**Kick-off memo: reception guide robot**

Our dealers sell to banks, tax offices and public service halls, where staff answer the same few questions all day. These customers want a wheeled robot that greets visitors, turns its head to them, shows a menu on a touchscreen held before its chest in two fixed arms, and leads the way to a counter. Plan for 120 a year.

**What it must do**
- Pass a 700 mm clear doorway, stand no taller than 1,650 mm and turn on the spot within a 900 mm circle.
- Weigh at most 50 kg, so that two people can unload it.
- Show a landscape picture at least 380 mm wide, all of it between 850 and 1,300 mm above the floor, for seated and standing visitors. The dealers' menus run on Windows. The screen unit hangs on the VESA 100 pattern, so that dealers can exchange it.
- Take a 20 N push anywhere on screen, head or arms without damage or tipping.
- Lead at 0.7 m/s or more over smooth indoor floors with 5 mm joints and 1:12 ramps, in halls up to 30 °C.
- Turn its head at least 75 degrees each way.
- Run six hours on a charge at 24 V and an average of 60 W.
- Never drive down a stair or trap a person. After the stop button is pressed, no single failed contact may keep the drives live.
- Hold still on a ramp without power, yet let staff push it away with a flat battery.
- Let a dealer change battery and fuses without taking the body apart.

**Money and means**

Factory cost should stay below US$4,000 and all tooling below US$40,000. We have our own assembly hall, paint booth, electronics bench, machine shop and sheet-metal shop. Nearby suppliers cast, forge, mould, laminate, form, extrude, print and wind springs.

# The design

**1. Standing firm when pushed**

The worst push is 20 N at the top of the head. At 1.49 m that makes 30 N m. I estimate the robot at 47 kg, or 461 N: 46 kg of pieces, and about 1 kg of leads and paint.

Two driven wheels sit at the middle, so it turns on the spot, with four castors round them. Driven wheels fixed rigidly between the castors would be cheapest, but on a 5 mm joint the castors can lift both tyres clear. Two separate sprung arms would let the body roll. I use one folded steel carrier for both drives, on a crosswise pivot 120 mm ahead of the axle.

Two springs press it down with 129 N each (24 mm × 5.4 N/mm). At the tyre that gives 129 × 56/120 = 60 N, and the drives' own weight brings it to about 100 N. The wheels move about 10 mm each way.

The castors stand on a 231 mm radius, as far out as they can swivel inside the rim. At worst their contact lies 180 mm from the middle, fore or aft. They carry 461 − 200 = 261 N. With the centre of mass over the middle, they begin to lift at 261 × 0.18 = 47 N m.

**2. Climbing, holding and letting go**

At the 50 kg limit a 1:12 ramp asks 50 × 9.81 × 0.083 = 41 N, or 1.7 N m a wheel. A 60 W brushless motor with a 30:1 gearhead gives 0.191 × 30 × 0.8 = 4.6 N m. At 100 rpm a 165 mm wheel runs at 0.86 m/s, which I limit to 0.8.

Spring-applied brakes on the motors hold 2 × 0.08 × 30/0.0825 = 58 N without power. A pull handle on the back frees both by one cable and stays out, so staff can push the robot with a flat battery.

**3. Who carries the screen**

If the arms carried the screen, both would need metal cores reaching 305 mm forward. Instead a steel mount takes the VESA pattern and bolts to two cheeks on the column, 157 to 174 mm ahead of its middle. The hands only seem to hold the screen, and clear its edge by 4 mm. So the arms can be hollow nylon.

The column is two 25 × 25 × 2 mm steel tubes, 125 mm apart between centres. The head push puts about 25 N m on their feet: 25,000/2,600 mm³ = 10 MPa. A single central tube would stand where the leads rise into the neck.

A 19.5 inch panel gives a 432 mm picture. Leaning back 21 degrees, it lies between 947 and 1,171 mm above the floor.

**4. Stairs and feet**

- **0.8 m/s** is allowed only while a lidar under the screen sees floor ahead. The stop takes 0.8 × 0.15 + 0.8²/2 = 0.44 m.
- **0.1 m/s** applies otherwise. Six floor-drop sensors sit just inside the rim. At the worst angle an edge is found about 48 mm before a trailing castor. Down a 1:12 ramp the brakes have only 58 − 41 = 17 N to spare, and slow 50 kg at 0.34 m/s². From 0.2 m/s the stop would take about 70 mm; from 0.1 it takes 0.1 × 0.05 + 0.1²/0.68 = 20 mm. Switched off at once, the drives would let the robot gain 41/50 × 0.05 = 0.04 m/s before the brakes bite, so they hold the speed until then. Just after a reversal, until the castors swing round, that margin is nearly gone. Until then it may only retrace its path.
- **0.05 m/s** applies with anything within 0.6 m of the front or the hands. Down the ramp the stop takes 0.05 × 0.05 + 0.05²/0.68 = 6 mm, within the 12 mm overtravel of the front contact edge, which 0.1 m/s would overrun.

The stop button has two contacts, each opening its own relay. The relays are in series, but the drivers' charging resistor bypasses the second, so a welded first one could keep the drives live through it. The resistor therefore has its own relay, also on the second contact.

**5. A head that looks at the speaker**

A small gear motor turns a hollow spindle through a 3:1 spur pair: 0.35 × 3 × 0.95 = 1.0 N m. Starting a 1.6 kg ball at 8 rad/s² takes about 0.14 N m. Two 25 mm bearings, 38 mm apart between centres, carry the head. It turns 85 degrees each way, and a pin in a slot stops it 3 degrees later.

**6. A large body on a small tooling budget**

Injection moulds for shells up to 660 mm tall would swallow the US$40,000. Laminated shells need cheap moulds but hours of hand work each. Vacuum-formed ABS suits 120 sets. It asks for open shapes that leave the tool, so torso and head are split at the middle plane, and the apron is two separate pieces. In each of the three, front and back share one tool. That makes ten forming tools, plus one rotational mould for both arms.

Formed shells stray in size. The screw holes in torso, aprons, base shell and shoulder cover therefore leave 1.25 mm of play all round, and the black base shell stands 2.5 mm clear of the white skin.

**7. Six hours and a warm computer**

A 24 V, 20 Ah battery holds 480 Wh, as 15 Ah would last six hours only when new. It sits behind the column, where it offsets part of the screen's weight. A 50 mm fan blows hall air onto the computer's heat sink.

**Making**

- *Laser-cut steel, some of it bent:* base plate, carrier, brackets, castor bridges, sensor stand, battery guard, screen mount, head frame, hatch, and the column's plates, which are welded to two sawn tubes. Bends have an inside radius of one thickness.
- *Laser-cut aluminium:* deck, battery shelf, screen tray and strip.
- *Turned:* posts, spindle, bearing housing, arm hubs and pads, wheel hubs, cuffs. The neck's acetal gear and brass pinion are also hobbed.
- *Vacuum formed, trimmed and painted:* the ABS shells. The visor is black acrylic and needs no paint.
- *Rotomoulded nylon:* arms, 3 mm thick.
- *Laser-cut acrylic:* screen bezel and window pane.
- *Sintered nylon, without tools:* hands, ear pods, the frames of hatch, door and window, the lugs, tabs and posts behind the shells, spring seats. The eye lens is printed in red resin.
- *Wound:* springs. *Etched:* two circuit boards.

**Bought:** gear motors, wheels, castors, bearings, battery, drivers, converter, panel, touch glass, computer, fan, camera, loudspeakers, light strip, contact edge, sensors, switches, pull cable and fasteners.

**Leads:** one loom climbs between the column's tubes. It branches through a chest grommet to a plug on the screen's back, and goes on through the spindle to the head.

**Assembly**

1. Fit castors, floor sensors, posts and pivot brackets to the base plate.
2. Lower the finished carrier over the spring bolts and set the springs by their nuts.
3. Add the lower rim. Hook the pull cable to both brakes, then close with the deck.
4. Bolt on the column, slide in the battery, and fit the neck drive.
5. Screw on aprons, torso, base shell and shoulder cover from outside.
6. Hang the screen, then the arms, setting the hands to a 4 mm shim.
7. Close head and hatch.

**Service:** four screws open the battery door, with both fuses behind it. Two more free the battery.

**Check**

- Doorway: met, about 605 mm wide. Height: met, 1,489 mm. Turning circle: met, 787 mm over the hands, about 827 with 20 mm contact pads on them.
- Mass: about 47 kg estimated; to be weighed.
- Picture width and height, and VESA 100: met. Windows: to be tested on the bought computer.
- 20 N push: tipping fore and aft met by the sums, else to be tested. On a level floor, 30 N m stands against 47 when castors begin to lift. Screen and arms outweigh the battery and put the centre of mass about 14 mm ahead of the middle, which takes 461 × 0.014 = 6.5 N m off the 47 when the push comes from behind. That leaves about 40 without ballast, and 3 kg of it would use up the 50 kg limit. Facing down a 1:12 ramp, the centre of mass, about 0.45 m up, takes off another 461 × 0.45 × 0.083 = 17. The rear castors then lift at 23, but 3 degrees on the carrier meets its lower stop, and the whole weight holds 461 × 0.105 = 48 N m: the robot rocks without tipping. That too is to be tested.
- Speed: met on the level, 0.8 m/s. Ramps: torque met (4.6 against 1.7 N m a wheel). Full speed downhill is to be tested, as braking there at 1 m/s² asks 91 N of tyres that bear about 150 N, a grip of 0.6.
- 5 mm joints: to be tested. At 50 kg the front castors may ask (490 − 200)/2 × 0.64 = 93 N, a grip of 0.47 on 200 N of tyre load.
- Head: met, 85 degrees.
- Six hours: met, also once the battery has aged to 80%: 480 × 0.8/60 = 6.4 h.
- 30 °C hall: to be tested.
- Stairs: to be tested, on the level and down a 1:12 ramp, where a stop from 0.1 m/s takes 20 mm against 48 mm of warning.
- People: missed. The hands stand 16 mm ahead of the contact edge, so only sensors guard them. The edge cannot take a blow at full speed. Each hand needs a contact pad like it, and either lidar must cut the wheel drives itself when it fails, or sees someone while the robot runs above its limit near people. How far ahead, and how the pads' leads pass cuff, arm and shoulder, has to be worked out.
- Single failed contact: met, as either contact of the button cuts the drives' whole feed alone, the charging resistor's included. Holding on a ramp (58 against 41 N), and battery and fuse access: met. Pushing with a flat battery: the release is provided; the effort is to be tested.
- Cost and tooling: not costed, so neither limit is shown to be kept. Before release, parts, bought units and shop hours must be priced against US$4,000, and the eleven tools with the shells' trimming fixtures against US$40,000. Shared forming tools, printed small parts, one arm mould and arms without long metal cores serve them.

The model that follows has neither the hands' contact pads nor the lidars' own cut-off yet; both hold up its release.

design.py (build123d, millimetres) builds the pieces and their assembly, and ends with product, the parts list, where each made piece names the folder of its shop programs. Its other words: bodies: what moves as one, the first standing still; joins: how the copies of a body hold; joints: a tree, each at 0 in the pose drawn; holds_by: the pair that keeps a setting, or hand, or load; stops: copies that meet at the end of a range; couples: gears, screws, belts and cables; rolls: how it runs on the floor; springs: their two ends; cables: drawn only; order: each copy with the way it comes from, and how far; show: about six seconds of the product at work; along: threaded on before the wire is fixed; in_place: wound, tied or threaded where it sits; yearly: how many are made in a year; spec: the ratings, loads, sizes and flows of such a product; drives: what moves each axis. Part 1 of 4:

FILE: design.py
"""Reception and guide robot: a differential-drive base, a turning head, and a touchscreen held in two fixed arms. The front is -y, its left is +x."""

import functools
import math

from build123d import *


SIDES = (1, -1)

# ---------------------------------------------------------------- the skin
FIGURE = [  # white skin: height, half width, half depth, fullness (2 is an ellipse)
    (90, 299, 299, 2), (180, 292, 292, 2), (250, 287, 287, 2), (330, 273, 273, 2), (410, 241, 241, 2), (490, 197, 197, 2), (570, 163, 160, 2),
    (650, 148, 139, 2), (730, 152, 133, 2.1), (810, 161, 136, 2.25), (900, 164, 138, 2.4), (980, 163, 134, 2.4), (1090, 159, 120, 2.4),
]
WALL = 3  # white shells and lower rim
BOND, COAT = 0.15, 0.05  # glue line, paint
SEAM = 1.2  # open joint between skirt and apron
SEAM_Z = 402
SPLIT = 0.3  # each half of the torso ends this far from the middle, and those of the head half as far

COWL_WALL, COWL_GAP, COWL_Z = 3.5, 2.5, 119  # the black base shell stands clear of the white skin by more than formed shells stray
SADDLE = [209, 232, 294, 360, 410, 441, 455]  # its top edge, every 15 degrees from the front to the side; the back is the same
RIM = [(297.5, 18), (292.5, 90), (289.5, 97), (287.5, 130), (256, 130), (252, 170)]  # outside of the lower rim: skirt, light groove, flange and lip
RIM_ROUND, RIM_TOP, RIM_FLANGE_Z = 6, 140, RIM[3][1]
LAMPS, LAMP, LAMP_H, STRIP_Z, STRIP_W, STRIP_R = 60, 5, 1.6, 106, 10, 290.3

APRON_HALF, APRON_Z = 226, 196
WINDOW_W, WINDOW_H, WINDOW_R, WINDOW_Z = 78, 38, 3.5, 272
TORSO_TOP = 1060
V_TIP, V_SLOPE, V_HALF, V_TOP, V_ROUND = 666, 0.39, 104, 1022, 2.2  # the opening on the chest
V_LAP, V_WALL, V_BACK = 9, 2, -66  # the black panel behind it

YOKE = [  # shoulders and neck: half width, half depth, height
    (166, 132, 1030), (164.5, 128, 1065), (163, 121, 1100), (159, 107, 1145), (149, 92, 1175), (128, 76, 1190), (95, 64, 1195), (70, 58, 1198), (57, 54, 1206),
    (52, 51.5, 1217), (50.5, 50.5, 1230), (50, 50, 1243), (49.5, 49.5, 1256),
]
YOKE_WALL, YOKE_Z, NECK_TOP = 2.5, 1050, 1244

HEAD_R, HEAD_Z, HEAD_WALL, HEAD_CHIN, HEAD_OPEN = 126, 1363, 2.5, 116.5, 90
VISOR_HALF, VISOR_CORNER, VISOR_HIGH, VISOR_RISE, VISOR_ROUND = 105, (102, 37), 60, 5, 7
VISOR_WALL, VISOR_LAP = 2, 5
EAR_X, EAR_D, EAR_H, EAR_DRAFT, EAR_FOOT, EAR_SCREWS = 119, 80, 22, 1.3, 0.3, [(-12, -14), (12, -14)]
EYE_X, EYE_Z, EYE_HALF, EYE_DROP, EYE_W = 28, 8, 16, 10, 6

SCREEN_W, SCREEN_H, SCREEN_R, SCREEN_LEAN, SCREEN_FOOT = 486, 340, 9, 21, (0, -275, 880)
SCREEN_D, SCREEN_TAPER, SCREEN_ROUND, CASE_WALL, CASE_FLOOR = 45.5, 16, 10, 2.5, 2  # the case's back thins most in forming
PICTURE_W, PICTURE_H, PICTURE_Y = 432, 240, 192
CHIN_H, FACE_T, FACE_INSET = 48, 3, 1.2
BEZEL_T = 1  # it keeps the cover glass off the panel

ARM_X, SHOULDER_Z, WRIST_Y, WRIST_Z, ARM_WALL, ARM_ROUND = 203, 1100, -176, 885, 3, 6
CUFF_LAP, CUFF_SOCKET = 16, (59, 57)  # the cuff's socket takes the arm's end: its depth, and its mouth and floor across
ARM_END = WRIST_Y - CUFF_LAP
ARM = [  # middle line and radius from the top of the shoulder to the wrist: y, z, r
    (0, 1135, 4), (0, 1130, 18), (0, 1118, 30), (0, 1098, 35), (3, 1055, 35), (8, 1005, 33), (12, 960, 32), (9, 925, 33), (-8, 898, 33),
    (-40, 886, 33), (-85, WRIST_Z, 33), (-130, WRIST_Z, 31), (ARM_END, WRIST_Z, 28),
]
CUFF_D, CUFF_L, CUFF_ROUND = 76, 28, 7
CUFF_BORE, CUFF_FLOOR, HAND_PIN, HAND_PIN_HOLE = 24, 6, 16, 6.3
CUFF_PIN, CUFF_PIN_SEAT, CUFF_PIN_L, CUFF_PIN_IN, CUFF_PIN_R, ARM_PIN, ARM_PIN_L = 4, 3.95, 12, 7, 18, 6, 70  # these pins clock cuff and hub in the arm
HAND_D, HAND_AT, HAND_TILT, HAND_WALL = 54, (0, -101, -7), 16, 2.5  # the ball's middle, from the wrist
HAND_END, HAND_GAP, ELBOW_HOLE, ELBOW_Y = 6, 4, 8, 22
HAND_TAIL = [(24, -17), (16, -36), (7, -50), (0, -54)]
WRIST = [(0, -2, 24), (-40, -19, 20), (-90, -24, 15)]  # y, z, r

# ---------------------------------------------------------------- chassis
CLEAR = {3: 3.4, 4: 4.5, 5: 5.5, 6: 6.6, 8: 8.4, 10: 11}  # clearance holes
PITCH = {3: 0.5, 4: 0.7, 5: 0.8, 6: 1, 8: 1.25}
CLINCH = {4: (5.4, 7.9, 2), 6: (8.7, 11, 4)}  # self-clinching nuts: hole, across, high
STANDOFF_D = {3: 4.2, 4: 7.1}
GROMMET, PULL_GROMMET = (20, 15, 3, 24, 2), (12, 8, 3, 16, 2)  # hole, bore, panel, across, lip
CHEST_GROMMET = (35, 28, V_WALL, 42, 2.2)  # the screen's plug, 23 across, passes it ready soldered
CAP_HEADS = {3: (5.5, 3, 2.5), 4: (7, 4, 3), 5: (8.5, 5, 4), 6: (10, 6, 5)}  # ISO 4762: across, high, key
BUTTON_HEADS = {3: (5.7, 1.65, 2), 4: (7.6, 2.2, 2.5)}  # ISO 7380
WAFER_HEAD, SHELL_HOLE = (10, 1.2, 2.5), 6.5  # the shells' M4 screws: across, high, key; their holes leave 1.25 of play all round
TAPPING_CLEAR, TAPPING_PILOT = 3.9, 2.7  # holes for 3.5 mm tapping screws
WASHER = (18, 6.4, 1.6)  # ISO 7093 M6
SOCKET_BLOCK = (10, 8, 5)  # a keyed socket on a bought unit
BASE_D, BASE_Z, BASE_T, BASE_WINDOW, BASE_WINDOW_X = 536, 28, 4, (120, 110), 75
BASE_TOP = BASE_Z + BASE_T
DECK_D, DECK_Z, DECK_T = 480, 210, 3
DECK_TOP = DECK_Z + DECK_T
POST_D, POST_X, POST_Y, POST_END, POST_L, POST_TAP = 16, 48, 80, 178, DECK_Z - BASE_TOP, 15
BRACKET_ANGLES, BRACKET_T, BRACKET_W = (0, 60, 120, 180, 240, 300), 4, 30
BRACKET_IN, BRACKET_FOOT, BRACKET_LEG, BRACKET_SCREW, BRACKET_OUT = 224, 233, 251, 271, 280  # radii
TAPE_SENSOR, TAPE_Y, TAPE_PITCH = (30, 120, 14), -135, 104
CLIFF_SENSOR, CLIFF_R, CLIFF_PITCH, CLIFF_ANGLES = (16, 50, 10), 281, 40, (-52, 0, 52)  # front and back, close inside the rim, on both sides of each castor
CLIFF_EAR, CLIFF_WAY = (56, 16), (14, 7)  # the base plate's ear over each, and the slot that passes its plug
BUMPER_T, BUMPER_LOW, BUMPER_HIGH, BUMPER_HALF, BUMPER_LEAD, BUMPER_HOLE = 20, 30, 55, 284, 70, 8  # a hollow contact edge on the lower rim, 14 proud of the base shell; it switches after 2

CASTOR_RING, CASTOR_ANGLES, CASTOR_WELL = 231, (28, 152, 208, 332), 116  # as far out as they can swivel inside the rim
CASTOR_D, CASTOR_W, CASTOR_H, CASTOR_OFF, CASTOR_HEAD, CASTOR_CUP = 63, 22, 85, 24, 40, 4
CASTOR_T, CASTOR_KING, CASTOR_STEM, CASTOR_STEML, CASTOR_HUB, CASTOR_AXLE = 2, 12, 10, 20, 26, 6
BRIDGE_T, BRIDGE_W, BRIDGE_HALF, BRIDGE_SCREW, BRIDGE_PITCH, BRIDGE_END = 4, 44, 60, 79, 26, 89

# ---------------------------------------------------------------- wheel drives
WHEEL_D, TYRE_W, TRACK, WHEEL_RIM, WHEEL_WEB, WHEEL_SLOT = 165, 40, 420, 135, 5, (54, 156)
AXLE_Z = WHEEL_D / 2
MOTOR_X, GEARHEAD, GEARHEAD_L, MOTOR_L, BRAKE_L, ENCODER_D, ENCODER_L = 179, 80, 42, 60, 30, 56, 16
GEARHEAD_RING, GEARHEAD_BOSS, GEARHEAD_OFF, SHAFT_D, SHAFT_L = 94, 34, 15, 10, 32  # the face of a 4GN parallel-shaft gearhead: its shaft lies 15 under the middle
GEARHEAD_TAP, SHAFT_COLLAR, SHAFT_IN = 12, 14, 30
LEVER_AT, LEVER_L, LEVER_W, LEVER_T, LEVER_BOW, LEVER_PIN, LEVER_EYE = 8, 70, 12, 3, 6, 4, 2.5  # each brake's hand release, a yoke that tilts toward the motor's tail
MOTOR_NM, MOTOR_RPM, GEARHEAD_RATIO, GEARHEAD_YIELD = 0.191, 3000, 30, 0.8
KEY_W, KEY_L, KEY_SUNK, KEY_RISE, KEY_AT = 3, 16, 1.8, 1.4, 21  # DIN 6885
HUB_AT, HUB_D, HUB_BOSS, HUB_FLANGE_D, HUB_FLANGE, HUB_PILOT_D, HUB_PILOT, HUB_RING, HUB_SET = 6, 24, 17, 56, 6, 23.95, 5, 42, 9
# One trailing carrier holds both drives. Its floor twists enough for an uneven hall, and keeps the body from rolling on the springs;
#   driving forward presses the tyres down, and braking lightens them, which steadies the body on its castors
CARRIER_T, CARRIER_LOW, CARRIER_HIGH, CARRIER_HALF, CARRIER_FRONT, CARRIER_WAIST, CARRIER_EYE = 4, 45, 142, 44, -80, 125, 24
PIVOT_Y, PIVOT_Z, PIVOT_D, PIVOT_L, PIVOT_PLAY = -120, 68, 10, 10, 0.5
PIVOT_THREAD, PIVOT_THREAD_L, PIVOT_HEAD = 8, 13, (16, 7, 5)  # ISO 7379
BUSH_OD, BUSH_L, BUSH_FLANGE, BUSH_T = 12, 9, 18, 1
PIVOT_X = MOTOR_X - BUSH_T - PIVOT_PLAY
PIVOT_T, PIVOT_W, PIVOT_TOP, PIVOT_FOOT, PIVOT_SCREW, PIVOT_PITCH = 4, 32, 82, 142, 152, 16
GUIDE_D, GUIDE_L, GUIDE_X, GUIDE_Y, GUIDE_SLOT = 8, 120, 150, -64, (15, 10)
M8_NUT, M8_COLLAR, M8_HEAD, M8_AF, M8_THIN = 6.8, 2.4, 5.3, 13, 4
SEAT_D, SEAT_T, SEAT_STEM, SEAT_BORE, SEAT_GAP = 26, 5, 16, 8.5, 5.4
SPRING_D, SPRING_WIRE, SPRING_COILS, SPRING_FREE, SPRING_L = 22, 2.5, 10, 86, 62  # 129 N each, set by its nut: a tyre bears 100 N, and the castors the rest
SPRING_Z, SEAT_L = CARRIER_LOW + CARRIER_T, SEAT_T + SPRING_L - SEAT_GAP


def swing(y, z, to):
    """The angle through which the carrier turns until its point at y, z reaches the height `to`."""
    reach = math.hypot(y - PIVOT_Y, z - PIVOT_Z)
    return round(math.degrees(math.asin((to - PIVOT_Z) / reach) - math.asin((z - PIVOT_Z) / reach)), 2)


BUMP, DROOP = swing(GUIDE_Y + SEAT_STEM / 2 - 2, SPRING_Z, SPRING_Z + SEAT_GAP), -swing(CARRIER_HALF, CARRIER_LOW, BASE_TOP)  # 10 mm each way at the wheels

# ---------------------------------------------------------------- on the deck
DRIVER, DRIVER_X, DRIVER_PITCH = (62, 100, 28), 162, 88
CONVERTER, CONVERTER_AT, CONVERTER_PITCH = (60, 90, 30), (-140, 112), 78
LUG_T = 3  # the feet of these bought units
DECK_WAYS, PULL_WAY = [(s * 106, s * 40) for s in SIDES], (-112, 0)  # grommets
BOARD, BOARD_Y, BOARD_RISE, PCB_T, PCB_HOLE = (200, 110), -155, 9, 1.6, 3.2
BOARD_HOLES = [*[(x, s * 50) for x in (-95, 0, 95) for s in SIDES], (-48, 18)]
PLUGS = {  # where each lead meets the chassis board
    "battery": (-52, -47), "left drive": (42, -47), "right drive": (62, -47), "converter": (-76, -46), "charger": (-92, -6), "charge": (-92, 12), "stop": (-92, 32),
    "left signals": (94, -6), "right signals": (94, 10), "neck": (94, 31), "left brake": (-82, 48), "right brake": (-69, 48), "light": (-54, 48), "eyes": (-41, 48),
    "host": (-27, 48), "home": (-12, 48), "range": (15, 48), "tape": (30, 48), "bumper": (41, 48),
    **{f"cliff {k}": (41 + 12 * k, 48) for k in (1, 2, 3)}, **{f"sonar {k}": (31 + 15 * k, 38) for k in (1, 2, 3)},
    **{f"cliff {k}": (-108 + 12 * k, 9) for k in (4, 5, 6)}, "floor": (-55, 27), "sonar 4": (-39, 29),
}
RANGE_SENSOR, RANGE_Y, RANGE_PITCH, RANGE_WAY = (68, 34, 28), -244, 44, 14  # so close behind the pane that the frame leaves its whole field free
STAND_T, STAND_W, STAND_SCREW, STAND_END = 2, 64, -223, -214
SONAR_D, SONAR_L, SONAR_Z, SONAR_ANGLES, CHEST_SONAR_Z = 18, 22, 315, (-27, 0, 27), 858  # three look back, and one ahead from under the screen
PANE, PANE_Y, PANE_T, WINDOW_BACK = (73, 33), -278.5, 2, -273

BATTERY, BATTERY_X, BATTERY_Y, BATTERY_FOOT, BATTERY_PITCH = (140, 180, 76), -10, 142, (100, 18), 70
BATTERY_SCREW = BATTERY[1] / 2 + BATTERY_FOOT[1] / 2 + 1
RACK_T, RACK_RISE, RACK_POSTS = 3, 40, [(s * 100, y) for s in SIDES for y in (108, 182)]
RACK_Z = DECK_TOP + RACK_RISE
RACK_TOP = RACK_Z + RACK_T
RACK_OUTLINE, RACK_WINDOW = [(60, 24), (108, 96), (108, 196), (94, 242), (56, 253)], (100, 130)  # its left half
GUARD_T, GUARD_W, GUARD_SCREW, GUARD_PITCH, GUARD_END, GUARD_LIP = 2, 60, 106, 40, 116, 62
BATTERY_PLAY, PAD, PAD_GAP = 1, (50, 20, 3), 2  # foam, squeezed by a third
FUSE, FUSE_AT, FUSE_PITCH = (26, 64, 26), (77, 203), 52
DOOR_W, DOOR_H, DOOR_R, DOOR_Z, DOOR_GAP = 200, 130, 3.5, 320, 1.5  # the opening in the rear apron
DOOR_LAP, DOOR_LEDGE, DOOR_SCREWS = 10, 14, (184, 96)
SOCKET_Z, SOCKET_ANGLE = 358, -28

# ---------------------------------------------------------------- column and shell fixings
FOOT, FOOT_T = (170, 190), 5
TUBE, TUBE_WALL, TUBE_R, TUBE_X, TUBE_Z = 25, 2, 3, 62.5, DECK_TOP + FOOT_T
SHELF_T, SKIRT_PLATE_Z, SKIRT_PLATE_R, SKIRT_WINDOW, SKIRT_HUB, SKIRT_SPOKE = 2, 400, 228, 190, (210, 130), 30
CHEST_Z, CHEST_SCREW, CHEST_W, LOOM_HOLE = 1036, 80, 46, 30
SHOULDER_PLATE_Z, SHOULDER_T, SHOULDER_HALF, SHOULDER_W, SHOULDER_LOW = 1131, 5, 146, 84, 1074
SHOULDER_TOP = SHOULDER_PLATE_Z + SHOULDER_T
SHOULDER_PAD, SHOULDER_D, SHOULDER_RING, SHOULDER_END, SHOULDER_BORE, SHOULDER_FLOOR, CAP_H = 167, 50, 16, 239, 43, 9, 6
SHOULDER_PLAY, HUB_VENT, CAP_SPIGOT, CAP_RIBS = 2, 16, 12, (3, 6, 9)
CHEEK_T, CHEEK_LOW, CHEEK_HIGH = 3, 937, 1009
CHEEK_X = TUBE_X + TUBE / 2
LUG_W, LUG_H, BOSS_H = 30, 20, 16
LUG_FOOT, LUG_BACK, LUG_PEG, PEG_D, LUG_BOSS, LUG_BOSS_L = (16, 33, 6), 7, 14, 4, 12, 13  # lugs on the frame: a screw and a peg place each
HEM_SCREW, DECK_SCREW, SKIRT_LUGS, APRON_LUGS, DECK_LUGS = 200, 213, (-72, 72), (-58, 58), (-35, 35)  # the base shell hides their screws
SKIRT_LUG_Z, APRON_LUG_Z, DECK_LUG_Z, CHEST_LUG_Z, YOKE_LUG_Z = 414, 380, 225, 1041, 1075
COWL_SCREW, COWL_LUGS, COWL_GUIDES = 272, (100, 150, 210, 260), (50, 310)  # the front two only centre the base shell
TAB, TAB_R, TAB_HEIGHTS = (40, 14, 3), 115, (560, 900, 730, 1000)  # behind the side seams: two pairs on the front half, two on the back
WAY_Z, WAY_ANGLE = 905, -13

HATCH_W, HATCH_H, HATCH_R, HATCH_Z, HATCH_Y, HATCH_T = 170, 230, 14, 905, -116, 2  # the opening in the back
HATCH_LAP, HATCH_LEDGE, HATCH_SCREWS = 9, 9, (142, 202)
STOP_AT, ROCKER_AT, RELEASE_AT, HATCH_VENT_Y = (0, 70), (-42, 22), (42, 22), -55
STOP_D, STOP_HOLE, STOP_COLLAR, STOP_COLLAR_H, STOP_HEAD, STOP_HEAD_H, STOP_RISE, STOP_TRAVEL, STOP_NECK, STOP_DEEP = 22, 22.3, 29.5, 11, 40, 19, 39, 5, 13, 47
ROCKER, ROCKER_CUT, ROCKER_DEPTH, ROCKER_TILT = (31, 25, 2.2), (28.7, 22), 17, 8
RELEASE_D, RELEASE_HOLE, RELEASE_L, RELEASE_AF, RELEASE_NUT, RELEASE_TUBE, RELEASE_DEEP = 12, 12.2, 8, 17, 4, 10, 45  # the pull cable that frees the brakes
RELEASE_ROD, RELEASE_IN, RELEASE_OUT, RELEASE_TAP, RELEASE_TRAVEL = 6, 36, 22, 10, 20
RELEASE_GRIP, RELEASE_RISE, RELEASE_SWITCH = (14, 48), 32, (12, 8, 20)
SOCKET_D, SOCKET_PLAY, SOCKET_L, SOCKET_CUPS = 16, 0.2, 11.5, 12  # GX16

# ---------------------------------------------------------------- inside the screen
PANEL, PANEL_SCREWS = (452, 263, 11.5), (410, 220)
TAIL_W, TAIL_T, TAIL_BOND, TAIL_L, TAIL_SOCKET = 40, 0.2, 6, 35, (46, 6, 2.5)  # the touch glass's flex tail, which turns round the panel's top edge
TAIL_SLOT, TRAY_NOTCH = (46, 14), (110, 88)  # its way through the bezel, and through the tray to the panel's sockets
TRAY_T, TRAY_W, TRAY_TOP, TRAY_STEP, TRAY_LIP = 2, 440, 315, 53, 14
VESA, VESA_Y, VESA_RISE, VESA_CLEAR = 100, 135, 35, 8.5  # VESA 100, four M4; the standoffs pass through the case, and the mount bears on their steel
CASE_SCREWS, CASE_SCREW_Y = (340, 220), 185
MOUNT_T, MOUNT_H, MOUNT_DEEP, MOUNT_SCREWS, MOUNT_SCREW_Z = 3, 130, 36, (100, 148), -70
MOUNT_X = CHEEK_X + CHEEK_T + 0.1
LIP_W, LIP_Y, LIP_Z = 64, 61, -70  # the mount's lip holds a second range sensor, which looks down past the screen's lower edge
PC, PC_AT, VIDEO, VIDEO_AT, BOARD_EDGE, PC_RISE = (146, 102), (-138, 195), (90, 66), (135, 200), 4, 8
SINK, SINK_BASE, SINK_FIN, SINK_PITCH, SINK_POST = (60, 50, 8), 2, 0.8, 2.5, 7
FAN, FAN_T, FAN_PITCH, FAN_HOLE, FAN_BORE, FAN_HUB, FAN_ARM, FAN_BLADES = 50, 10, 40, 4.3, 47.2, 25, 2, 7
CASE_WAY, VENT, VENT_PITCH = (-72, 46), (4, 46), 7
VENT_ROWS = [(PC_AT, 7), *[((s * 100, 284), 14) for s in SIDES]]  # middle and count: the inlet over the fan, and two outlets along the top
LOOM_SOCKET_D, LOOM_PLUG = 20, (23, 18, 6, 36)  # GX20; its plug's ring, body and their lengths
SPEAKER, SPEAKER_X, SOUND_Y, SOUND_PITCH = (22, 88, 26), 135, 30, 78  # they sound through the screen's lower edge
PORT_D, PORTS, PORT_PITCH, PORT_DEPTHS = 4.5, 7, 8, (18, 27)

# ---------------------------------------------------------------- neck and inside of the head
BEARING_D, BEARING_RACE, BEARING_OD, BEARING_W, BEARING_SEAT, JOURNAL = 25, 28.8, 37, 7, 37.01, 25.01  # 6805: pressed on k5 journals, and sliding in H7 seats
RELIEF_D, RELIEF_L = 24.6, 30
HOUSING_D, HOUSING_L, HOUSING_FLANGE_D, HOUSING_FLANGE, HOUSING_RING, HOUSING_BORE = 46, 45, 70, 5, 59, 34
HOUSING_TOP = SHOULDER_TOP + HOUSING_FLANGE
SPINDLE_D, SPINDLE_BORE, SPINDLE_TOP, SPINDLE_SEAT, SPINDLE_END, SPINDLE_RING, SPINDLE_TAP = 35, 16, 119, 28, 4, 25.5, 10
CLIP_GROOVE, CLIP_SLOT, CLIP_T = 23.9, 1.3, 1.2  # DIN 471
MODULE, GEAR_TEETH, PINION_TEETH, BACKLASH, GEAR_W = 1.5, 66, 22, 0.12, 10
GEAR_H, GEAR_HUB, GEAR_SET, PINION_H, PINION_HUB, PINION_SET = 18, 44, 5, 19, 18, 4.5
GEAR_PIN, GEAR_PIN_L, GEAR_WAY = 4, 12, 8.5
PINION_Y, PINION_RISE = MODULE * (GEAR_TEETH + PINION_TEETH) / 2, HOUSING_TOP + GEAR_H - PINION_H - SHOULDER_PLATE_Z
NECK_D, NECK_GEARS, NECK_CAN, NECK_CAN_L, NECK_OFF, NECK_SHAFT, NECK_FLAT, NECK_SHAFT_L = 37, 24, 34.5, 30.8, 7, 6, 5.5, 21
NECK_FLAT_L, NECK_BOSS, NECK_BOSS_H, NECK_RING, NECK_ENCODER, NECK_NM, NECK_RPM = 12, 12, 6, 31, 13, 0.35, 100
NECK_TAP, NECK_WASHER = 3, (7, 3.2, 0.5)  # the washers keep the screws off the floor of these shallow threads
LINER, LINER_FLANGE = (SPINDLE_BORE, 13, 10), (18, 1.5)  # outside, inside, length; across, thick
YAW, YAW_PIN, YAW_PIN_L, YAW_PIN_R = 85, 6, 28, 41  # the stop lies 3 degrees beyond the range
HOME_D, HOME_L, HOME_PITCH, HOME_GAP, HOME_ANGLE, MAGNET_D, MAGNET_SEAT = 8, 30, 1, 2, 135, 6, 5.9  # the magnet lies over the sensor when the head looks ahead
FRAME_T, FRAME_W, FRAME_Y, FRAME_TOP, FRAME_BACK = 3, 72, -50, 92, 24
FRAME_Z = HOUSING_TOP + SPINDLE_TOP - HEAD_Z
POST_RING, POST_TURNS = 86, (18, 162, 198, 342)  # the face's posts, round the line of sight from the top
SKULL_TURNS, SKULL_SCREW = (40, 140, 220, 320), 9  # lugs across the seam; their screws lie so many degrees behind it
FRAME_WAY = -35
PILLAR_L, EYE_BOARD, EYE_BOARD_Z, EYE_BOARD_HOLES, LENS_BACK = 50, (108, 46), 4, (56, 37), -104.5
CAMERA, CAMERA_Z, CAMERA_PITCH, CAMERA_HOLE = (40, 24), 44, 32, 7
MIC_X, MIC_PORT, MIC_BOOT = 9.5, 2, (5, 2, 11.1)

# ---------------------------------------------------------------- sockets on the bought units, in their own coordinates
RAISED = SOCKET_BLOCK[2]
BATTERY_LEADS = [(x, BATTERY[1] / 2 + RAISED, 58) for x in (55, 25, 40)]  # plus, minus, charge
DRIVER_LEADS = [(-18, y, DRIVER[2] + RAISED) for y in (-24, 0, 24)]
CONVERTER_LEADS = [(-18, y, CONVERTER[2] + RAISED) for y in (-22, 0)]  # in, out
FUSE_LEADS = [(x, y, FUSE[2] + RAISED) for x in (6, -6) for y in (12, -12)]  # main in and out, charge in and out
SPEAKER_LEAD, TAPE_LEAD, RANGE_LEAD, CAMERA_LEAD, EYE_LEAD = (-SPEAKER[0] / 2 - RAISED, 0, 16), (0, 0, 0), (0, 0, -RAISED), (0, 0, -RAISED), (0, -16, 0)
PC_LEADS = [(x, 42, PCB_T + RAISED) for x in (19, 31, 43, 55)] + [(62, y, PCB_T + RAISED) for y in (-14, 0, -36)]  # supply, host, camera, speakers, video, touch, fan
VIDEO_LEADS = [(-36, y, PCB_T + RAISED) for y in (-9, -20)]
PANEL_LEADS = [(x, 65, -PANEL[2] - RAISED) for x in (25, -25)]  # video, touch

# ---------------------------------------------------------------- shared shapes
UP = (Align.CENTER, Align.CENTER, Align.MIN)
DOWN = (Align.CENTER, Align.CENTER, Align.MAX)
CUT = Mode.SUBTRACT
HALF_TURN = Rot(0, 0, 180)
SCREEN = Pos(SCREEN_FOOT) * Rot(90 - SCREEN_LEAN, 0, 0)  # x across, y up the glass, z out of it
HEAD = Pos(0, 0, HEAD_Z)
HATCH = HALF_TURN * Pos(0, HATCH_Y, HATCH_Z) * Rot(90, 0, 0)  # z out of its face
DRIVE = Location(Plane((MOTOR_X, 0, AXLE_Z), (0, 1, 0), (1, 0, 0)))  # the left gearhead's face, z along its shaft
NECK_MOTOR = Pos(0, PINION_Y, SHOULDER_PLATE_Z) * HALF_TURN
FLIP, FORWARD, BACKWARD, LEFTWARD = Rot(180, 0, 0), Rot(90, 0, 0), Rot(-90, 0, 0), Rot(0, 90, 0)  # z to -z, -y, +y, +x
ROLLER = Pos(CASTOR_OFF, 0, CASTOR_D / 2 - CASTOR_H) * FORWARD
KEY_SEAT = Pos(SHAFT_D / 2 - KEY_SUNK, 0, KEY_AT) * LEFTWARD
MOTOR_SOCKET = Pos(14, GEARHEAD_OFF + GEARHEAD / 2 + RAISED, -GEARHEAD_L - MOTOR_L + 15) * BACKWARD
BRAKE_SOCKET = Pos(ENCODER_D / 2 + RAISED - 0.5, GEARHEAD_OFF, -GEARHEAD_L - MOTOR_L - BRAKE_L + 7) * LEFTWARD
LEVER_PIVOT = Pos(0, GEARHEAD_OFF, -GEARHEAD_L - MOTOR_L - LEVER_AT)
ROCKER_PIVOT = Pos(0, 0, ROCKER[2] / 2) * FORWARD


def slab(x0, x1, y0, y1, z0, z1):
    return Solid.make_box(x1 - x0, y1 - y0, z1 - z0, Plane((x0, y0, z0)))


def grid(dx, dy, x=0, y=0):
    return [(x + i * dx / 2, y + j * dy / 2) for i in SIDES for j in SIDES]


def polar(r, angle):
    """A point at an angle from the front, toward the left."""
    return r * math.sin(math.radians(angle)), -r * math.cos(math.radians(angle))


def ring(d, count, start=0):
    return [polar(d / 2, start + 360 * k / count) for k in range(count)]


def holes(places, d, reach):
    """Round holes along z at these places, `reach` to either side of them."""
    with Locations(*places):
        Cylinder(d / 2, 2 * reach, mode=CUT)


def tapped(places, d, depth):
    """Blind threads down from these places, drilled three pitches deeper."""
    with Locations(*places):
        Cylinder(d / 2, depth, align=DOWN, mode=CUT)
        Cylinder((d - PITCH[d]) / 2, depth + 3 * PITCH[d], align=DOWN, mode=CUT)


def blind(place, d, depth):
    """A hole down from this place, which ends in the drill's point."""
    with Locations(place):
        Cylinder(d / 2, depth, align=DOWN, mode=CUT)
        with Locations((0, 0, -depth)):
            Cone(0, d / 2, 0.3 * d, align=DOWN, mode=CUT)


def outline(points):
    with BuildSketch() as flat:
        Polygon(*points, align=None)
    return flat.sketch


def bent(line, t):
    """The section of a sheet that is bent square along a middle line, with an inside radius of one thickness."""
    points = [Vector(p) for p in line]
    ways = [(b - a).normalized() for a, b in zip(points, points[1:])]
    lefts = [Vector(-w.Y, w.X) * (t / 2) for w in ways]
    shifts = [lefts[0], *(a + b for a, b in zip(lefts, lefts[1:])), lefts[-1]]
    with BuildSketch() as flat:
        Polygon(*[p - s for p, s in zip(points, shifts)], *[p + s for p, s in zip(points, shifts)][::-1], align=None)
        for corner, before, after in zip(points[1:], ways, ways[1:]):
            for side, radius in ((1, t), (-1, 2 * t)):
                fillet(flat.vertices().sort_by_distance(corner + (after - before) * (side * t / 2))[0], radius)
    return flat.sketch


def teeth(count):
    """The outline of an involute spur gear of 20 degrees, with a tooth on +x."""
    pitch, pressure = MODULE * count / 2, math.radians(20)
    base, root, tip = pitch * math.cos(pressure), pitch - 1.25 * MODULE, pitch + MODULE

    def half(r):
        roll = math.acos(min(base / r, 1))
        return (math.pi * MODULE / 2 - BACKLASH) / (2 * pitch) + math.tan(pressure) - pressure - math.tan(roll) + roll

    def at(r, k, side):
        turn = 2 * math.pi * k / count + side * half(r)
        return r * math.cos(turn), r * math.sin(turn)

    low, edges = max(base, root), []
    for k in range(count):
        for side in SIDES:
            edges.append(Edge.make_three_point_arc(*(at(r, k, side) for r in (low, (low + tip) / 2, tip))))
            if low > root:
                edges.append(Edge.make_line(at(root, k, side), at(low, k, side)))
        edges += [Edge.make_line(at(tip, k, -1), at(tip, k, 1)), Edge.make_line(at(root, k, 1), at(root, k + 1, -1))]
    return Face(Wire(edges))


def oval(a, b, n, angle):
    x, y = polar(1, angle)
    return Vector(x, y) * (abs(x / a) ** n + abs(y / b) ** n) ** (-1 / n)


def closed(points):
    """A smooth closed curve through evenly spread points."""
    p, n = [Vector(point) for point in points], len(points)
    ways = [(p[(k + 1) % n] - p[k - 1]) * (2 / 3) - (p[(k + 2) % n] - p[k - 2]) / 12 for k in range(n)]
    return Edge.make_spline(p, ways, periodic=True, parameters=list(range(n + 1)), scale=False)


@functools.cache
def figure():
    return Edge.make_spline([row[1:] for row in FIGURE], parameters=[row[0] for row in FIGURE]).geom_adaptor()


def skin(z, angle, out=0):
    """The point at that height and angle which lies `out` from the white skin."""
    def on(height, turn):
        return oval(*figure().Value(height).Coord(), turn) + Vector(0, 0, height)

    normal = (on(z, angle + 0.1) - on(z, angle - 0.1)).cross(on(z + 1, angle) - on(z - 1, angle)).normalized()
    level = Vector(normal.X, normal.Y)
    return on(z, angle) + level * (out / level.length**2)


@functools.cache
def egg(out, z0=100, z1=480):
    """The round lower part of the figure, grown by `out`."""
    side = [skin(z0 + (z1 - z0) * k / 14, 90, out) for k in range(15)]
    with BuildPart() as part:
        with BuildSketch(Plane.XZ):
            with BuildLine():
                add(Edge.make_spline([(p.X, p.Z) for p in side], parameters=[k / 14 for k in range(15)]))
                Polyline((side[-1].X, z1), (0, z1), (0, z0), (side[0].X, z0))
            make_face()
        revolve(axis=Axis.Z)
    return part.part


def arch(z, out):
    """The front of the figure at one height, from side to side, grown by `out`."""
    low, high = 0, 90
    for _ in range(24):
        low, high = ((low + high) / 2, high) if skin(z, (low + high) / 2, out).Y < -SPLIT else (low, (low + high) / 2)
    return Edge.make_spline([skin(z, low * k / 8, out) for k in range(-8, 9)], parameters=list(range(17)))


@functools.cache
def mantle(out, z0, z1, wall=None):
    """The front of the figure between two heights, grown by `out`: a shell of that wall, or solid back to its chord."""
    rings, steps = [], round((z1 - z0) / 45) + 2
    for k in range(steps + 1):
        z = z0 + (z1 - z0) * k / steps
        outer = arch(z, out)
        if wall:
            inner = arch(z, out - wall)
            rings.append(Wire([outer, Edge.make_line(outer @ 1, inner @ 1), inner, Edge.make_line(inner @ 0, outer @ 0)]))
        else:
            rings.append(Wire([outer, Edge.make_line(outer @ 1, outer @ 0)]))
    return Solid.make_loft(rings)


@functools.cache
def shoulders(wall=0):
    line, steps = Edge.make_spline(YOKE), 36

    def on(row, angle):
        a, b, z = row
        return oval(a, b, 2 + 0.4 * (a - YOKE[-1][0]) / (YOKE[0][0] - YOKE[-1][0]), angle) + Vector(0, 0, z)

    rings = []
    for k in range(steps + 1):
        row, way, points = line.position_at(k / steps), line.tangent_at(k / steps), []
        for angle in range(-180, 180, 15):
            normal = (on(row, angle + 0.1) - on(row, angle - 0.1)).cross(on(row + way, angle) - on(row - way, angle)).normalized()
            points.append(on(row, angle) - Vector(normal.X, normal.Y, normal.Z if 0 < k < steps else 0) * wall)
        rings.append(Wire([closed(points)]))
    return Solid.make_loft(rings)


@functools.cache
def limb(wall=0):
    line = Edge.make_spline([(r, y, z) for y, z, r in ARM])
    rings = []
    for k in range(33):
        (r, y, z), way = line.position_at(k / 32), line.tangent_at(k / 32)
        ahead = Vector(0, 0, -1) if z > SHOULDER_Z else Vector(0, -1, 0) if k == 32 else Vector(0, way.Y, way.Z).normalized()
        across = Plane(Vector(0, y, z) + ahead * wall * (-1 if k == 32 else way.X), (0, ahead.Z, -ahead.Y), ahead)
        rings.append(Wire([closed([across.from_local_coords(p) for p in ring(2 * (r - wall * math.sqrt(1 - way.X**2)), 12, 45)])]))
    body = Solid.make_loft(rings)
    return body.fillet(ARM_ROUND - wall, body.faces().sort_by(Axis.Y)[0].edges())


def saddle_edge(r):
    heights = (SADDLE + SADDLE[-2:0:-1]) * 2
    return closed([(*polar(r, 15 * k + 180), z) for k, z in enumerate(heights)])


def rim_body(inward=0):
    """All that lies inside the lower rim's outer face, shrunk by `inward`."""
    with BuildPart() as part:
        with BuildSketch(Plane.XZ) as side:
            (r0, z0), (r1, z1) = RIM[:2]
            Polygon((r0 + (r0 - r1) * z0 / (z1 - z0), 0), *RIM[1:], (-20, RIM[-1][1]), (-20, 0), align=None)
            fillet(side.vertices().filter_by(lambda v: 1 < v.Y < RIM_TOP), RIM_ROUND)
            if inward:
                offset(amount=-inward)
            split(bisect_by=Plane.YZ)
        revolve(axis=Axis.Z)
    return part.part


def tub(inward=0, past=0):
    """The screen case as a solid, shrunk by `inward`, and run on `past` its rim."""
    slope = SCREEN_TAPER / SCREEN_D
    with BuildPart() as part:
        for z in (past, inward * CASE_FLOOR / CASE_WALL - SCREEN_D):
            less = inward * math.hypot(1, slope) - z * slope
            with BuildSketch(Plane((0, SCREEN_H / 2, z))):
                RectangleRounded(SCREEN_W - 2 * less, SCREEN_H - 2 * less, SCREEN_R - inward - z * 0.25)
        loft()
        fillet(part.edges().group_by(Axis.Z)[0], SCREEN_ROUND - inward)
    return part.part


def v_outline():
    knee = V_TIP + V_HALF / V_SLOPE
    with BuildSketch() as flat:
        Polygon((0, V_TIP), (V_HALF, knee), (V_HALF, V_TOP), (-V_HALF, V_TOP), (-V_HALF, knee), align=None)
        fillet(flat.vertices().group_by(Axis.Y)[1], 150)
        fillet(flat.vertices().group_by(Axis.Y)[-1], 20)
        fillet(flat.vertices().group_by(Axis.Y)[0], V_ROUND)
    return flat.sketch


def visor_outline():
    x, z = VISOR_CORNER
    with BuildSketch() as flat:
        with BuildLine():
            for s in SIDES:
                ThreePointArc((-x, s * z), (0, s * VISOR_HIGH), (x, s * z))
                ThreePointArc((s * x, -z), (s * VISOR_HALF, 0), (s * x, z))
        make_face()
        fillet(flat.vertices(), VISOR_ROUND)
    return Pos(0, VISOR_RISE) * flat.sketch


def chevron(grow=0):
    with BuildSketch() as flat:
        with BuildLine():
            FilletPolyline((-EYE_HALF, -EYE_DROP), (0, 0), (EYE_HALF, -EYE_DROP), radius=EYE_W)
            offset(amount=EYE_W / 2 + grow)
        make_face()
    return flat.sketch


def prism(width, height, radius, z, y0, y1):
    """A rounded rectangle about the height z, drawn out from y0 to y1."""
    with BuildPart() as part:
        with BuildSketch(Plane((0, y1, z), (1, 0, 0), (0, -1, 0))):
            RectangleRounded(width, height, radius)
        extrude(amount=y1 - y0)
    return part.part


def on_skin(z, angle, out=0):
    """A place on the skin, with its z pointing out and its x level."""
    across = skin(z, angle + 1, out) - skin(z, angle - 1, out)
    return Location(Plane(skin(z, angle, out), across, across.cross(skin(z + 1, angle, out) - skin(z - 1, angle, out))))


def on_yoke(z):
    """A place on the middle of the shoulder cover's front, with its z pointing out."""
    line = Edge.make_spline(YOKE)
    along = min((k / 500 for k in range(100)), key=lambda u: abs(line.position_at(u).Z - z))
    (_, deep, high), way = line.position_at(along), line.tangent_at(along)
    return Location(Plane((0, -deep, high), (1, 0, 0), (0, -way.Z, -way.Y)))


def inside(seat, wall=WALL):
    """The place behind a shell's wall."""
    return seat * Pos(0, 0, -wall - BOND)


def both_halves(angles):
    return [a + back for back in (0, 180) for a in angles]


def lug_holes(screw, angles):
    """In a plate: the places of the lugs' screws, and those of their pegs."""
    return [[polar(r, a) for a in angles] for r in (screw, screw + LUG_PEG)]


# ---------------------------------------------------------------- patterns
POSTS, END_POSTS, GUIDES = grid(2 * POST_X, 2 * POST_Y), [(0, s * POST_END) for s in SIDES], [(s * GUIDE_X, GUIDE_Y) for s in SIDES]
PIVOTS = [Pos(0, PIVOT_Y) * Rot(0, 0, a) for a in (0, 180)]
PIVOT_FEET = [(PIVOT_SCREW, s * PIVOT_PITCH / 2) for s in SIDES]
CLIFFS = [Rot(0, 0, a) * Pos(0, -CLIFF_R) for a in both_halves(CLIFF_ANGLES)]
CLIFF_FEET = [(s * CLIFF_PITCH / 2, 0) for s in SIDES]
BUMPER_WAY = Rot(0, 0, BUMPER_LEAD) * Pos(0, -RIM[0][0], (BUMPER_LOW + BUMPER_HIGH) / 2) * FORWARD
CASTORS = [Rot(0, 0, a) * Pos(0, -CASTOR_RING, 0) for a in CASTOR_ANGLES]
BRIDGE_FEET = grid(2 * BRIDGE_SCREW, BRIDGE_PITCH)
TAPE_FEET = [(s * TAPE_PITCH / 2, TAPE_Y) for s in SIDES]
GUARD_FEET, BATTERY_FEET = ([(BATTERY_X + s * pitch / 2, BATTERY_Y + y) for s in SIDES] for pitch, y in ((GUARD_PITCH, -GUARD_SCREW), (BATTERY_PITCH, BATTERY_SCREW)))
FUSE_FEET = [(FUSE_AT[0], FUSE_AT[1] + s * FUSE_PITCH / 2) for s in SIDES]
UNIT_FEET = [(x, y + s * pitch / 2) for (x, y), pitch in (((DRIVER_X, 0), DRIVER_PITCH), ((-DRIVER_X, 0), DRIVER_PITCH), (CONVERTER_AT, CONVERTER_PITCH)) for s in SIDES]
STAND_FEET = [(s * RANGE_PITCH / 2, STAND_SCREW) for s in SIDES]
BOARD_FEET = [(-x, BOARD_Y - y) for x, y in BOARD_HOLES]
TUBES = [(s * TUBE_X, 0) for s in SIDES]
SKIRT_TURNS, APRON_TURNS, DECK_TURNS = (both_halves(angles) for angles in (SKIRT_LUGS, APRON_LUGS, DECK_LUGS))
SKIRT_SEAT, APRON_SEAT, DECK_SEAT, CHEST_SEAT = (on_skin(z, 0) for z in (SKIRT_LUG_Z, APRON_LUG_Z, DECK_LUG_Z, CHEST_LUG_Z))  # under the heads of the shells' screws
YOKE_SEAT = on_yoke(YOKE_LUG_Z)
TORSO_HOLES = [*[Rot(0, 0, a) * SKIRT_SEAT for a in SKIRT_LUGS], CHEST_SEAT]
APRON_HOLES = [Rot(0, 0, a) * seat for angles, seat in ((APRON_LUGS, APRON_SEAT), (DECK_LUGS, DECK_SEAT)) for a in angles]
YOKE_HOLES = [YOKE_SEAT, HALF_TURN * YOKE_SEAT]
DOOR_HOLES = [on_skin(z, math.degrees(math.asin(x / skin(z, 90).X))) for x, z in grid(*DOOR_SCREWS, 0, DOOR_Z)]
SOCKET_SEAT = on_skin(SOCKET_Z, SOCKET_ANGLE)
CHEST_WAY, CHEST_SONAR = on_skin(WAY_Z, WAY_ANGLE, -WALL - BOND), on_skin(CHEST_SONAR_Z, 0, -WALL - BOND)
GEARHEAD_HOLES = [(x, y + GEARHEAD_OFF) for x, y in ring(GEARHEAD_RING, 4, 45)]
HOME = polar(YAW_PIN_R, HOME_ANGLE)
HUB_HOLES, HOUSING_HOLES, SPINDLE_HOLES = ring(HUB_RING, 3), ring(HOUSING_RING, 4, 45), ring(SPINDLE_RING, 4, 45)
NECK_HOLES = [(x, y - NECK_OFF) for x, y in ring(NECK_RING, 3)]
ARM_HOLES = ring(2 * SHOULDER_RING, 4, 45)
SHOULDERS = [Rot(0, 0, a) * Pos(SHOULDER_PAD, 0, SHOULDER_Z) * LEFTWARD for a in (0, 180)]
MOUNT_HOLES = [(SCREEN * Pos(0, y, MOUNT_SCREW_Z)).position for y in MOUNT_SCREWS]
VESA_HOLES, PANEL_HOLES = grid(VESA, VESA, 0, VESA_Y), grid(*PANEL_SCREWS, 0, PICTURE_Y)
PC_HOLES = [p for (w, h), at in ((PC, PC_AT), (VIDEO, VIDEO_AT)) for p in grid(w - 2 * BOARD_EDGE, h - 2 * BOARD_EDGE, *at)]
VENT_PLACES = [[(x + (k - (count - 1) / 2) * VENT_PITCH, y) for k in range(count)] for (x, y), count in VENT_ROWS]
FAN_HOLES, RANGE_HOLES = grid(FAN_PITCH, FAN_PITCH), [(s * RANGE_PITCH / 2, 0) for s in SIDES]
LIP = Pos(0, LIP_Y, LIP_Z) * FORWARD  # in the screen, z down its back
CASE_HOLES = grid(*CASE_SCREWS, 0, CASE_SCREW_Y)
SOUND_HOLES = [(s * SPEAKER_X + t * SOUND_PITCH / 2, SOUND_Y) for s in SIDES for t in SIDES]
SOUND_PORTS = [
    Location(Plane((s * SPEAKER_X + (k - (PORTS - 1) / 2) * PORT_PITCH, depth * SCREEN_TAPER / SCREEN_D, -depth), (1, 0, 0), (0, -SCREEN_D, -SCREEN_TAPER)))
    for s in SIDES for depth in PORT_DEPTHS for k in range(PORTS)
]
MICS = [(s * MIC_X, CAMERA_Z) for s in SIDES]
PILLARS = [*grid(*EYE_BOARD_HOLES, 0, EYE_BOARD_Z), *[(s * CAMERA_PITCH / 2, CAMERA_Z) for s in SIDES]]
CHEST_SLOTS = [(s * (CHEEK_X + (CHEEK_T - CLINCH[6][2]) / 2), (CHEEK_LOW + CHEEK_HIGH) / 2) for s in SIDES]
CHEST_SLOT = (CHEEK_T + CLINCH[6][2] + 5, CHEEK_HIGH - CHEEK_LOW + 10)
SONARS = [on_skin(SONAR_Z, a) for a in SONAR_ANGLES]
COWL_HOLE = on_skin(RIM_FLANGE_Z + LUG_H / 2, 0, COWL_GAP + COWL_WALL)
COWL_SEAT = COWL_HOLE * Pos(0, 0, -COWL_WALL - 2 * BOND)
COWL_FEET = [polar(COWL_SCREW, a) for a in COWL_LUGS + COWL_GUIDES]
VISOR_R = HEAD_R - HEAD_WALL - BOND
FACE_POSTS = [(x, -y) for x, y in (polar(POST_RING, a) for a in POST_TURNS)]
SKULL_HOLE = Rot(-SKULL_SCREW, 0, 0) * Pos(0, 0, HEAD_R)
EARS = [Pos(s * EAR_X, 0) * Rot(0, 0, -s * EAR_DRAFT) * Rot(0, s * 90, 0) for s in SIDES]
EAR_HOLES = [ear * Pos(x, y, -HEAD_WALL) * FLIP for ear in EARS for x, y in EAR_SCREWS]


# ---------------------------------------------------------------- shells
def make_base_shell():
    with BuildPart() as shell:
        add(egg(COWL_GAP + COWL_WALL, COWL_Z))
        add(egg(COWL_GAP, 95, 490), mode=CUT)
        holes([Rot(0, 0, a) * COWL_HOLE for a in COWL_LUGS], SHELL_HOLE, 2 * COWL_WALL)
        add(Solid.extrude(Face.make_surface_from_curves(saddle_edge(150), saddle_edge(330)), (0, 0, 400)), mode=CUT)
    return shell.part


def make_lower_rim():
    with BuildPart() as rim:
        add(rim_body())
        add(rim_body(WALL), mode=CUT)
        add(slab(-400, 400, -400, 400, RIM[0][1], RIM_TOP), mode=Mode.INTERSECT)
        holes([(*polar(BRACKET_SCREW, a), RIM_FLANGE_Z) for a in BRACKET_ANGLES], CLEAR[4], 2 * WALL)
        holes([(*p, RIM_FLANGE_Z) for p in COWL_FEET], CLEAR[4], 2 * WALL)
        holes([BUMPER_WAY], BUMPER_HOLE, 2 * WALL)
    return rim.part


@functools.cache
def apron_blank():
    with BuildPart() as blank:
        add(egg(0))
        add(egg(-WALL, 95, 485), mode=CUT)
        add(slab(-APRON_HALF, APRON_HALF, -400, 0, APRON_Z, SEAM_Z - SEAM / 2), mode=Mode.INTERSECT)
        holes(APRON_HOLES, SHELL_HOLE, 2 * WALL)
    return blank.part


def make_front_apron():
    with BuildPart() as apron:
        add(apron_blank())
        add(prism(WINDOW_W, WINDOW_H, WINDOW_R, WINDOW_Z, -400, 0), mode=CUT)
    return apron.part


def make_rear_apron():
    with BuildPart() as apron:
        add(apron_blank())
        add(prism(DOOR_W, DOOR_H, DOOR_R, DOOR_Z, -400, 0), mode=CUT)
        holes(SONARS[::2], SONAR_D, 3 * WALL)
        holes([SOCKET_SEAT], SOCKET_D + SOCKET_PLAY, 3 * WALL)
    return apron.part


def make_battery_door():
    half, high = DOOR_W / 2 - DOOR_GAP, DOOR_H / 2 - DOOR_GAP
    with BuildPart() as door:
        add(egg(0))
        add(egg(-WALL, 95, 485), mode=CUT)
        add(slab(-half, half, -400, 0, DOOR_Z - high, DOOR_Z + high), mode=Mode.INTERSECT)
        holes(SONARS[1:2], SONAR_D, 3 * WALL)
        holes(DOOR_HOLES, CLEAR[4], 2 * WALL)
    return door.part

def make_door_frame():
    seats = [inside(at) for at in DOOR_HOLES]
    with BuildPart() as frame:
        add(prism(DOOR_W + 2 * DOOR_LAP, DOOR_H + 2 * DOOR_LAP, DOOR_LAP, DOOR_Z, -400, 0))
        add(egg(-WALL - BOND), mode=Mode.INTERSECT)
        add(egg(-2 * WALL - BOND, 95, 485), mode=CUT)
        add(prism(DOOR_W - 2 * DOOR_LEDGE, DOOR_H - 2 * DOOR_GAP - 4, DOOR_R, DOOR_Z - DOOR_GAP - 2, -400, 0), mode=CUT)  # no ledge under the battery
        with Locations(*[at * Pos(0, 0, -1) for at in seats]):
            Cylinder(5.5, 9, align=DOWN)
        holes(seats, 5, 11)
    return frame.part


def make_window_frame():
    with BuildPart() as frame:
        add(prism(WINDOW_W + 16, WINDOW_H + 16, WINDOW_R + 8, WINDOW_Z, -400, WINDOW_BACK + 4))
        add(egg(-WALL - BOND), mode=Mode.INTERSECT)
        add(prism(WINDOW_W - 0.4, WINDOW_H - 0.4, WINDOW_R, WINDOW_Z, -400, WINDOW_BACK))
        add(egg(0), mode=Mode.INTERSECT)
        add(prism(PANE[0] + 0.4, PANE[1] + 0.4, 2, WINDOW_Z, -400, PANE_Y + PANE_T), mode=CUT)
        add(prism(PANE[0] - 4, PANE[1] - 4, 1, WINDOW_Z, -400, 0), mode=CUT)
        add(prism(WINDOW_W + 2, WINDOW_H, 3, WINDOW_Z, WINDOW_BACK, 0), mode=CUT)
    return frame.part


def make_window_pane():
    with BuildPart() as pane:
        with BuildSketch():
            RectangleRounded(*PANE, 2)
        extrude(amount=PANE_T)
    return pane.part


def make_torso_front():
    with BuildPart() as half:
        add(mantle(0, SEAM_Z + SEAM / 2, TORSO_TOP, WALL))
        extrude(Plane.XZ * v_outline(), 300, mode=CUT)
        holes(TORSO_HOLES, SHELL_HOLE, 2 * WALL)
    return half.part


def make_torso_back():
    with BuildPart() as half:
        add(mantle(0, SEAM_Z + SEAM / 2, TORSO_TOP, WALL))
        add(prism(HATCH_W, HATCH_H, HATCH_R, HATCH_Z, -300, 0), mode=CUT)
        holes(TORSO_HOLES, SHELL_HOLE, 2 * WALL)
    return half.part


def make_chest_panel():
    with BuildPart() as panel:
        add(mantle(-WALL - BOND, V_TIP - V_LAP, V_TOP + V_LAP, V_WALL))
        split(bisect_by=Plane.XZ.offset(-V_BACK))
        with BuildSketch(Plane.XZ):  # for the screen's cheeks and their nuts
            with Locations(*CHEST_SLOTS):
                SlotOverall(*CHEST_SLOT[::-1], rotation=90)
        extrude(amount=300, mode=CUT)
        holes([CHEST_WAY], CHEST_GROMMET[0], 3 * V_WALL)
        holes([CHEST_SONAR], SONAR_D, 3 * V_WALL)
    return panel.part


def make_shoulder_cover():
    with BuildPart() as cover:
        add(shoulders())
        add(shoulders(YOKE_WALL), mode=CUT)
        add(slab(-200, 200, -200, 200, YOKE_Z, NECK_TOP), mode=Mode.INTERSECT)
        holes([Pos(0, 0, SHOULDER_Z) * LEFTWARD], SHOULDER_D + SHOULDER_PLAY, 200)
        holes(YOKE_HOLES, SHELL_HOLE, 2 * YOKE_WALL)
    return cover.part


def make_shoulder_pad():
    with BuildPart() as pad:
        Cylinder(SHOULDER_D / 2 - BOND, SHOULDER_PAD - SHOULDER_HALF, align=DOWN)
        chamfer(pad.edges().filter_by(GeomType.CIRCLE), 0.5)
        holes(ARM_HOLES, CLEAR[5], SHOULDER_PAD - SHOULDER_HALF)
    return pad.part


def lug(screw, z, side, *seats):
    """A foot on a plate at height z, above it (side 1) or below, with an arm to a boss behind each of its shell's screws."""
    wide, long, t = LUG_FOOT
    back, tip = LUG_BACK - screw, LUG_BACK - screw - long
    with BuildPart() as block:
        add(slab(-wide / 2, wide / 2, tip, back, *sorted((z, z + side * t))))
        with BuildSketch(Plane.YZ):
            with Locations((tip + long / 4, z + side * t / 2)):
                Rectangle(long / 2, t - 2)
            for seat in seats:
                corners = [(seat * Pos(0, y, depth)).position for y, depth in grid(LUG_BOSS - 2, LUG_BOSS_L - 4, 0, -LUG_BOSS_L / 2 - 2)]
                with Locations(*[(p.Y, p.Z) for p in corners]):
                    Rectangle(0.5, 0.5)
            make_hull()
        extrude(amount=LUG_BOSS / 2 - 1, both=True)
        with Locations(*seats):
            Cylinder(LUG_BOSS / 2, LUG_BOSS_L, align=DOWN)
        add(slab(-wide, wide, tip - DECK_T, back, *sorted((z, z - side * wide))), mode=CUT)
        with Locations((0, -screw - LUG_PEG, z)):
            Cylinder(PEG_D / 2, SHELF_T, align=DOWN if side > 0 else UP)
        holes([(0, -screw, z)], 5, t)
        holes(seats, 5, 9)
    return block.part


def make_base_lug():
    z = RIM_FLANGE_Z + COAT
    with BuildPart() as block:
        add(slab(-LUG_W / 2, LUG_W / 2, -320, 0, z, z + LUG_H))
        add(egg(COWL_GAP - BOND - 3), mode=CUT)
        add(slab(-3, 3, -320, -COWL_SCREW, z, z + BOSS_H))
        with Locations((0, -COWL_SCREW, z)):
            Cylinder(LUG_BOSS / 2, BOSS_H, align=UP)
        add(egg(COWL_GAP - BOND), mode=Mode.INTERSECT)
        with Locations(COWL_SEAT):
            Cylinder(LUG_BOSS / 2, LUG_BOSS_L, align=DOWN)
        holes([(0, -COWL_SCREW, z)], 5, 10)
        holes([COWL_SEAT], 5, 9)
    return block.part


def make_seam_tab():
    long, high, t = TAB
    with BuildPart() as tab:
        with Locations(Pos(0, 0, -TAB_R) * FORWARD):
            Cylinder(TAB_R, high)
            Cylinder(TAB_R - t, high, mode=CUT)
        Box(long, high, 4 * t, mode=Mode.INTERSECT)
    return tab.part


def make_skirt_lug():
    return lug(HEM_SCREW, SKIRT_PLATE_Z + SHELF_T, 1, inside(SKIRT_SEAT))


def make_apron_lug():
    return lug(HEM_SCREW, SKIRT_PLATE_Z, -1, inside(APRON_SEAT))


def make_deck_lug():
    return lug(DECK_SCREW, DECK_TOP, 1, inside(DECK_SEAT))


def make_chest_lug():
    return lug(CHEST_SCREW, CHEST_Z + SHELF_T, 1, inside(CHEST_SEAT), inside(YOKE_SEAT, YOKE_WALL))


def make_hatch_frame():
    low, high, seat = HATCH_Z - HATCH_H / 2 - 30, HATCH_Z + HATCH_H / 2 + 30, HATCH_Y + HATCH_T
    screws = [Pos(x, seat, HATCH_Z + z) * FORWARD for x, z in grid(*HATCH_SCREWS)]
    with BuildPart() as frame:
        add(prism(HATCH_W + 2 * HATCH_LAP, HATCH_H + 2 * HATCH_LAP, HATCH_R + HATCH_LAP, HATCH_Z, -200, -100))
        add(mantle(BOND, low, high), mode=CUT)
        add(prism(HATCH_W - 0.6, HATCH_H - 0.6, HATCH_R, HATCH_Z, -200, seat + 3))
        add(mantle(BOND + 2, low, high), mode=Mode.INTERSECT)
        add(prism(HATCH_W - 2 * WALL, HATCH_H - 2 * WALL, HATCH_R - WALL, HATCH_Z, -200, seat), mode=CUT)
        add(prism(HATCH_W - 2 * HATCH_LEDGE, HATCH_H - 2 * HATCH_LEDGE, 30, HATCH_Z, -200, 0), mode=CUT)
        with Locations(*screws):
            Cylinder(5.5, 9, align=DOWN)
        holes(screws, 5, 10)
    return frame.part


def make_hatch():
    with BuildPart() as hatch:
        with BuildSketch():
            RectangleRounded(HATCH_W - 2 * WALL - 1, HATCH_H - 2 * WALL - 1, HATCH_R - WALL)
            with Locations(ROCKER_AT):
                Rectangle(*ROCKER_CUT, mode=CUT)
            with Locations((0, HATCH_VENT_Y)), GridLocations(56, 9, 2, 6):
                SlotOverall(46, 3.5, mode=CUT)
        extrude(amount=-HATCH_T)
        for places, d in (([STOP_AT], STOP_HOLE), ([RELEASE_AT], RELEASE_HOLE), (grid(*HATCH_SCREWS), CLEAR[4])):
            holes(places, d, HATCH_T)
    return hatch.part


# ---------------------------------------------------------------- arms
def make_arm():
    with BuildPart() as arm:
        add(limb())
        add(limb(ARM_WALL), mode=CUT)
        holes([Pos(0, 0, SHOULDER_Z) * LEFTWARD], SHOULDER_D, 50)
        holes([Pos(0, ARM_END, WRIST_Z) * FORWARD], CUFF_BORE, 2 * ARM_WALL)
        holes([Pos(0, ARM_END, WRIST_Z + CUFF_PIN_R) * FORWARD], CUFF_PIN + 0.1, 2 * ARM_WALL)
        holes([Pos(0, 0, SHOULDER_Z) * FORWARD], ARM_PIN, 50)
        holes([Pos(0, ELBOW_Y, WRIST_Z) * FORWARD], ELBOW_HOLE, 15)  # a long key reaches the hand's screw here
    return arm.part
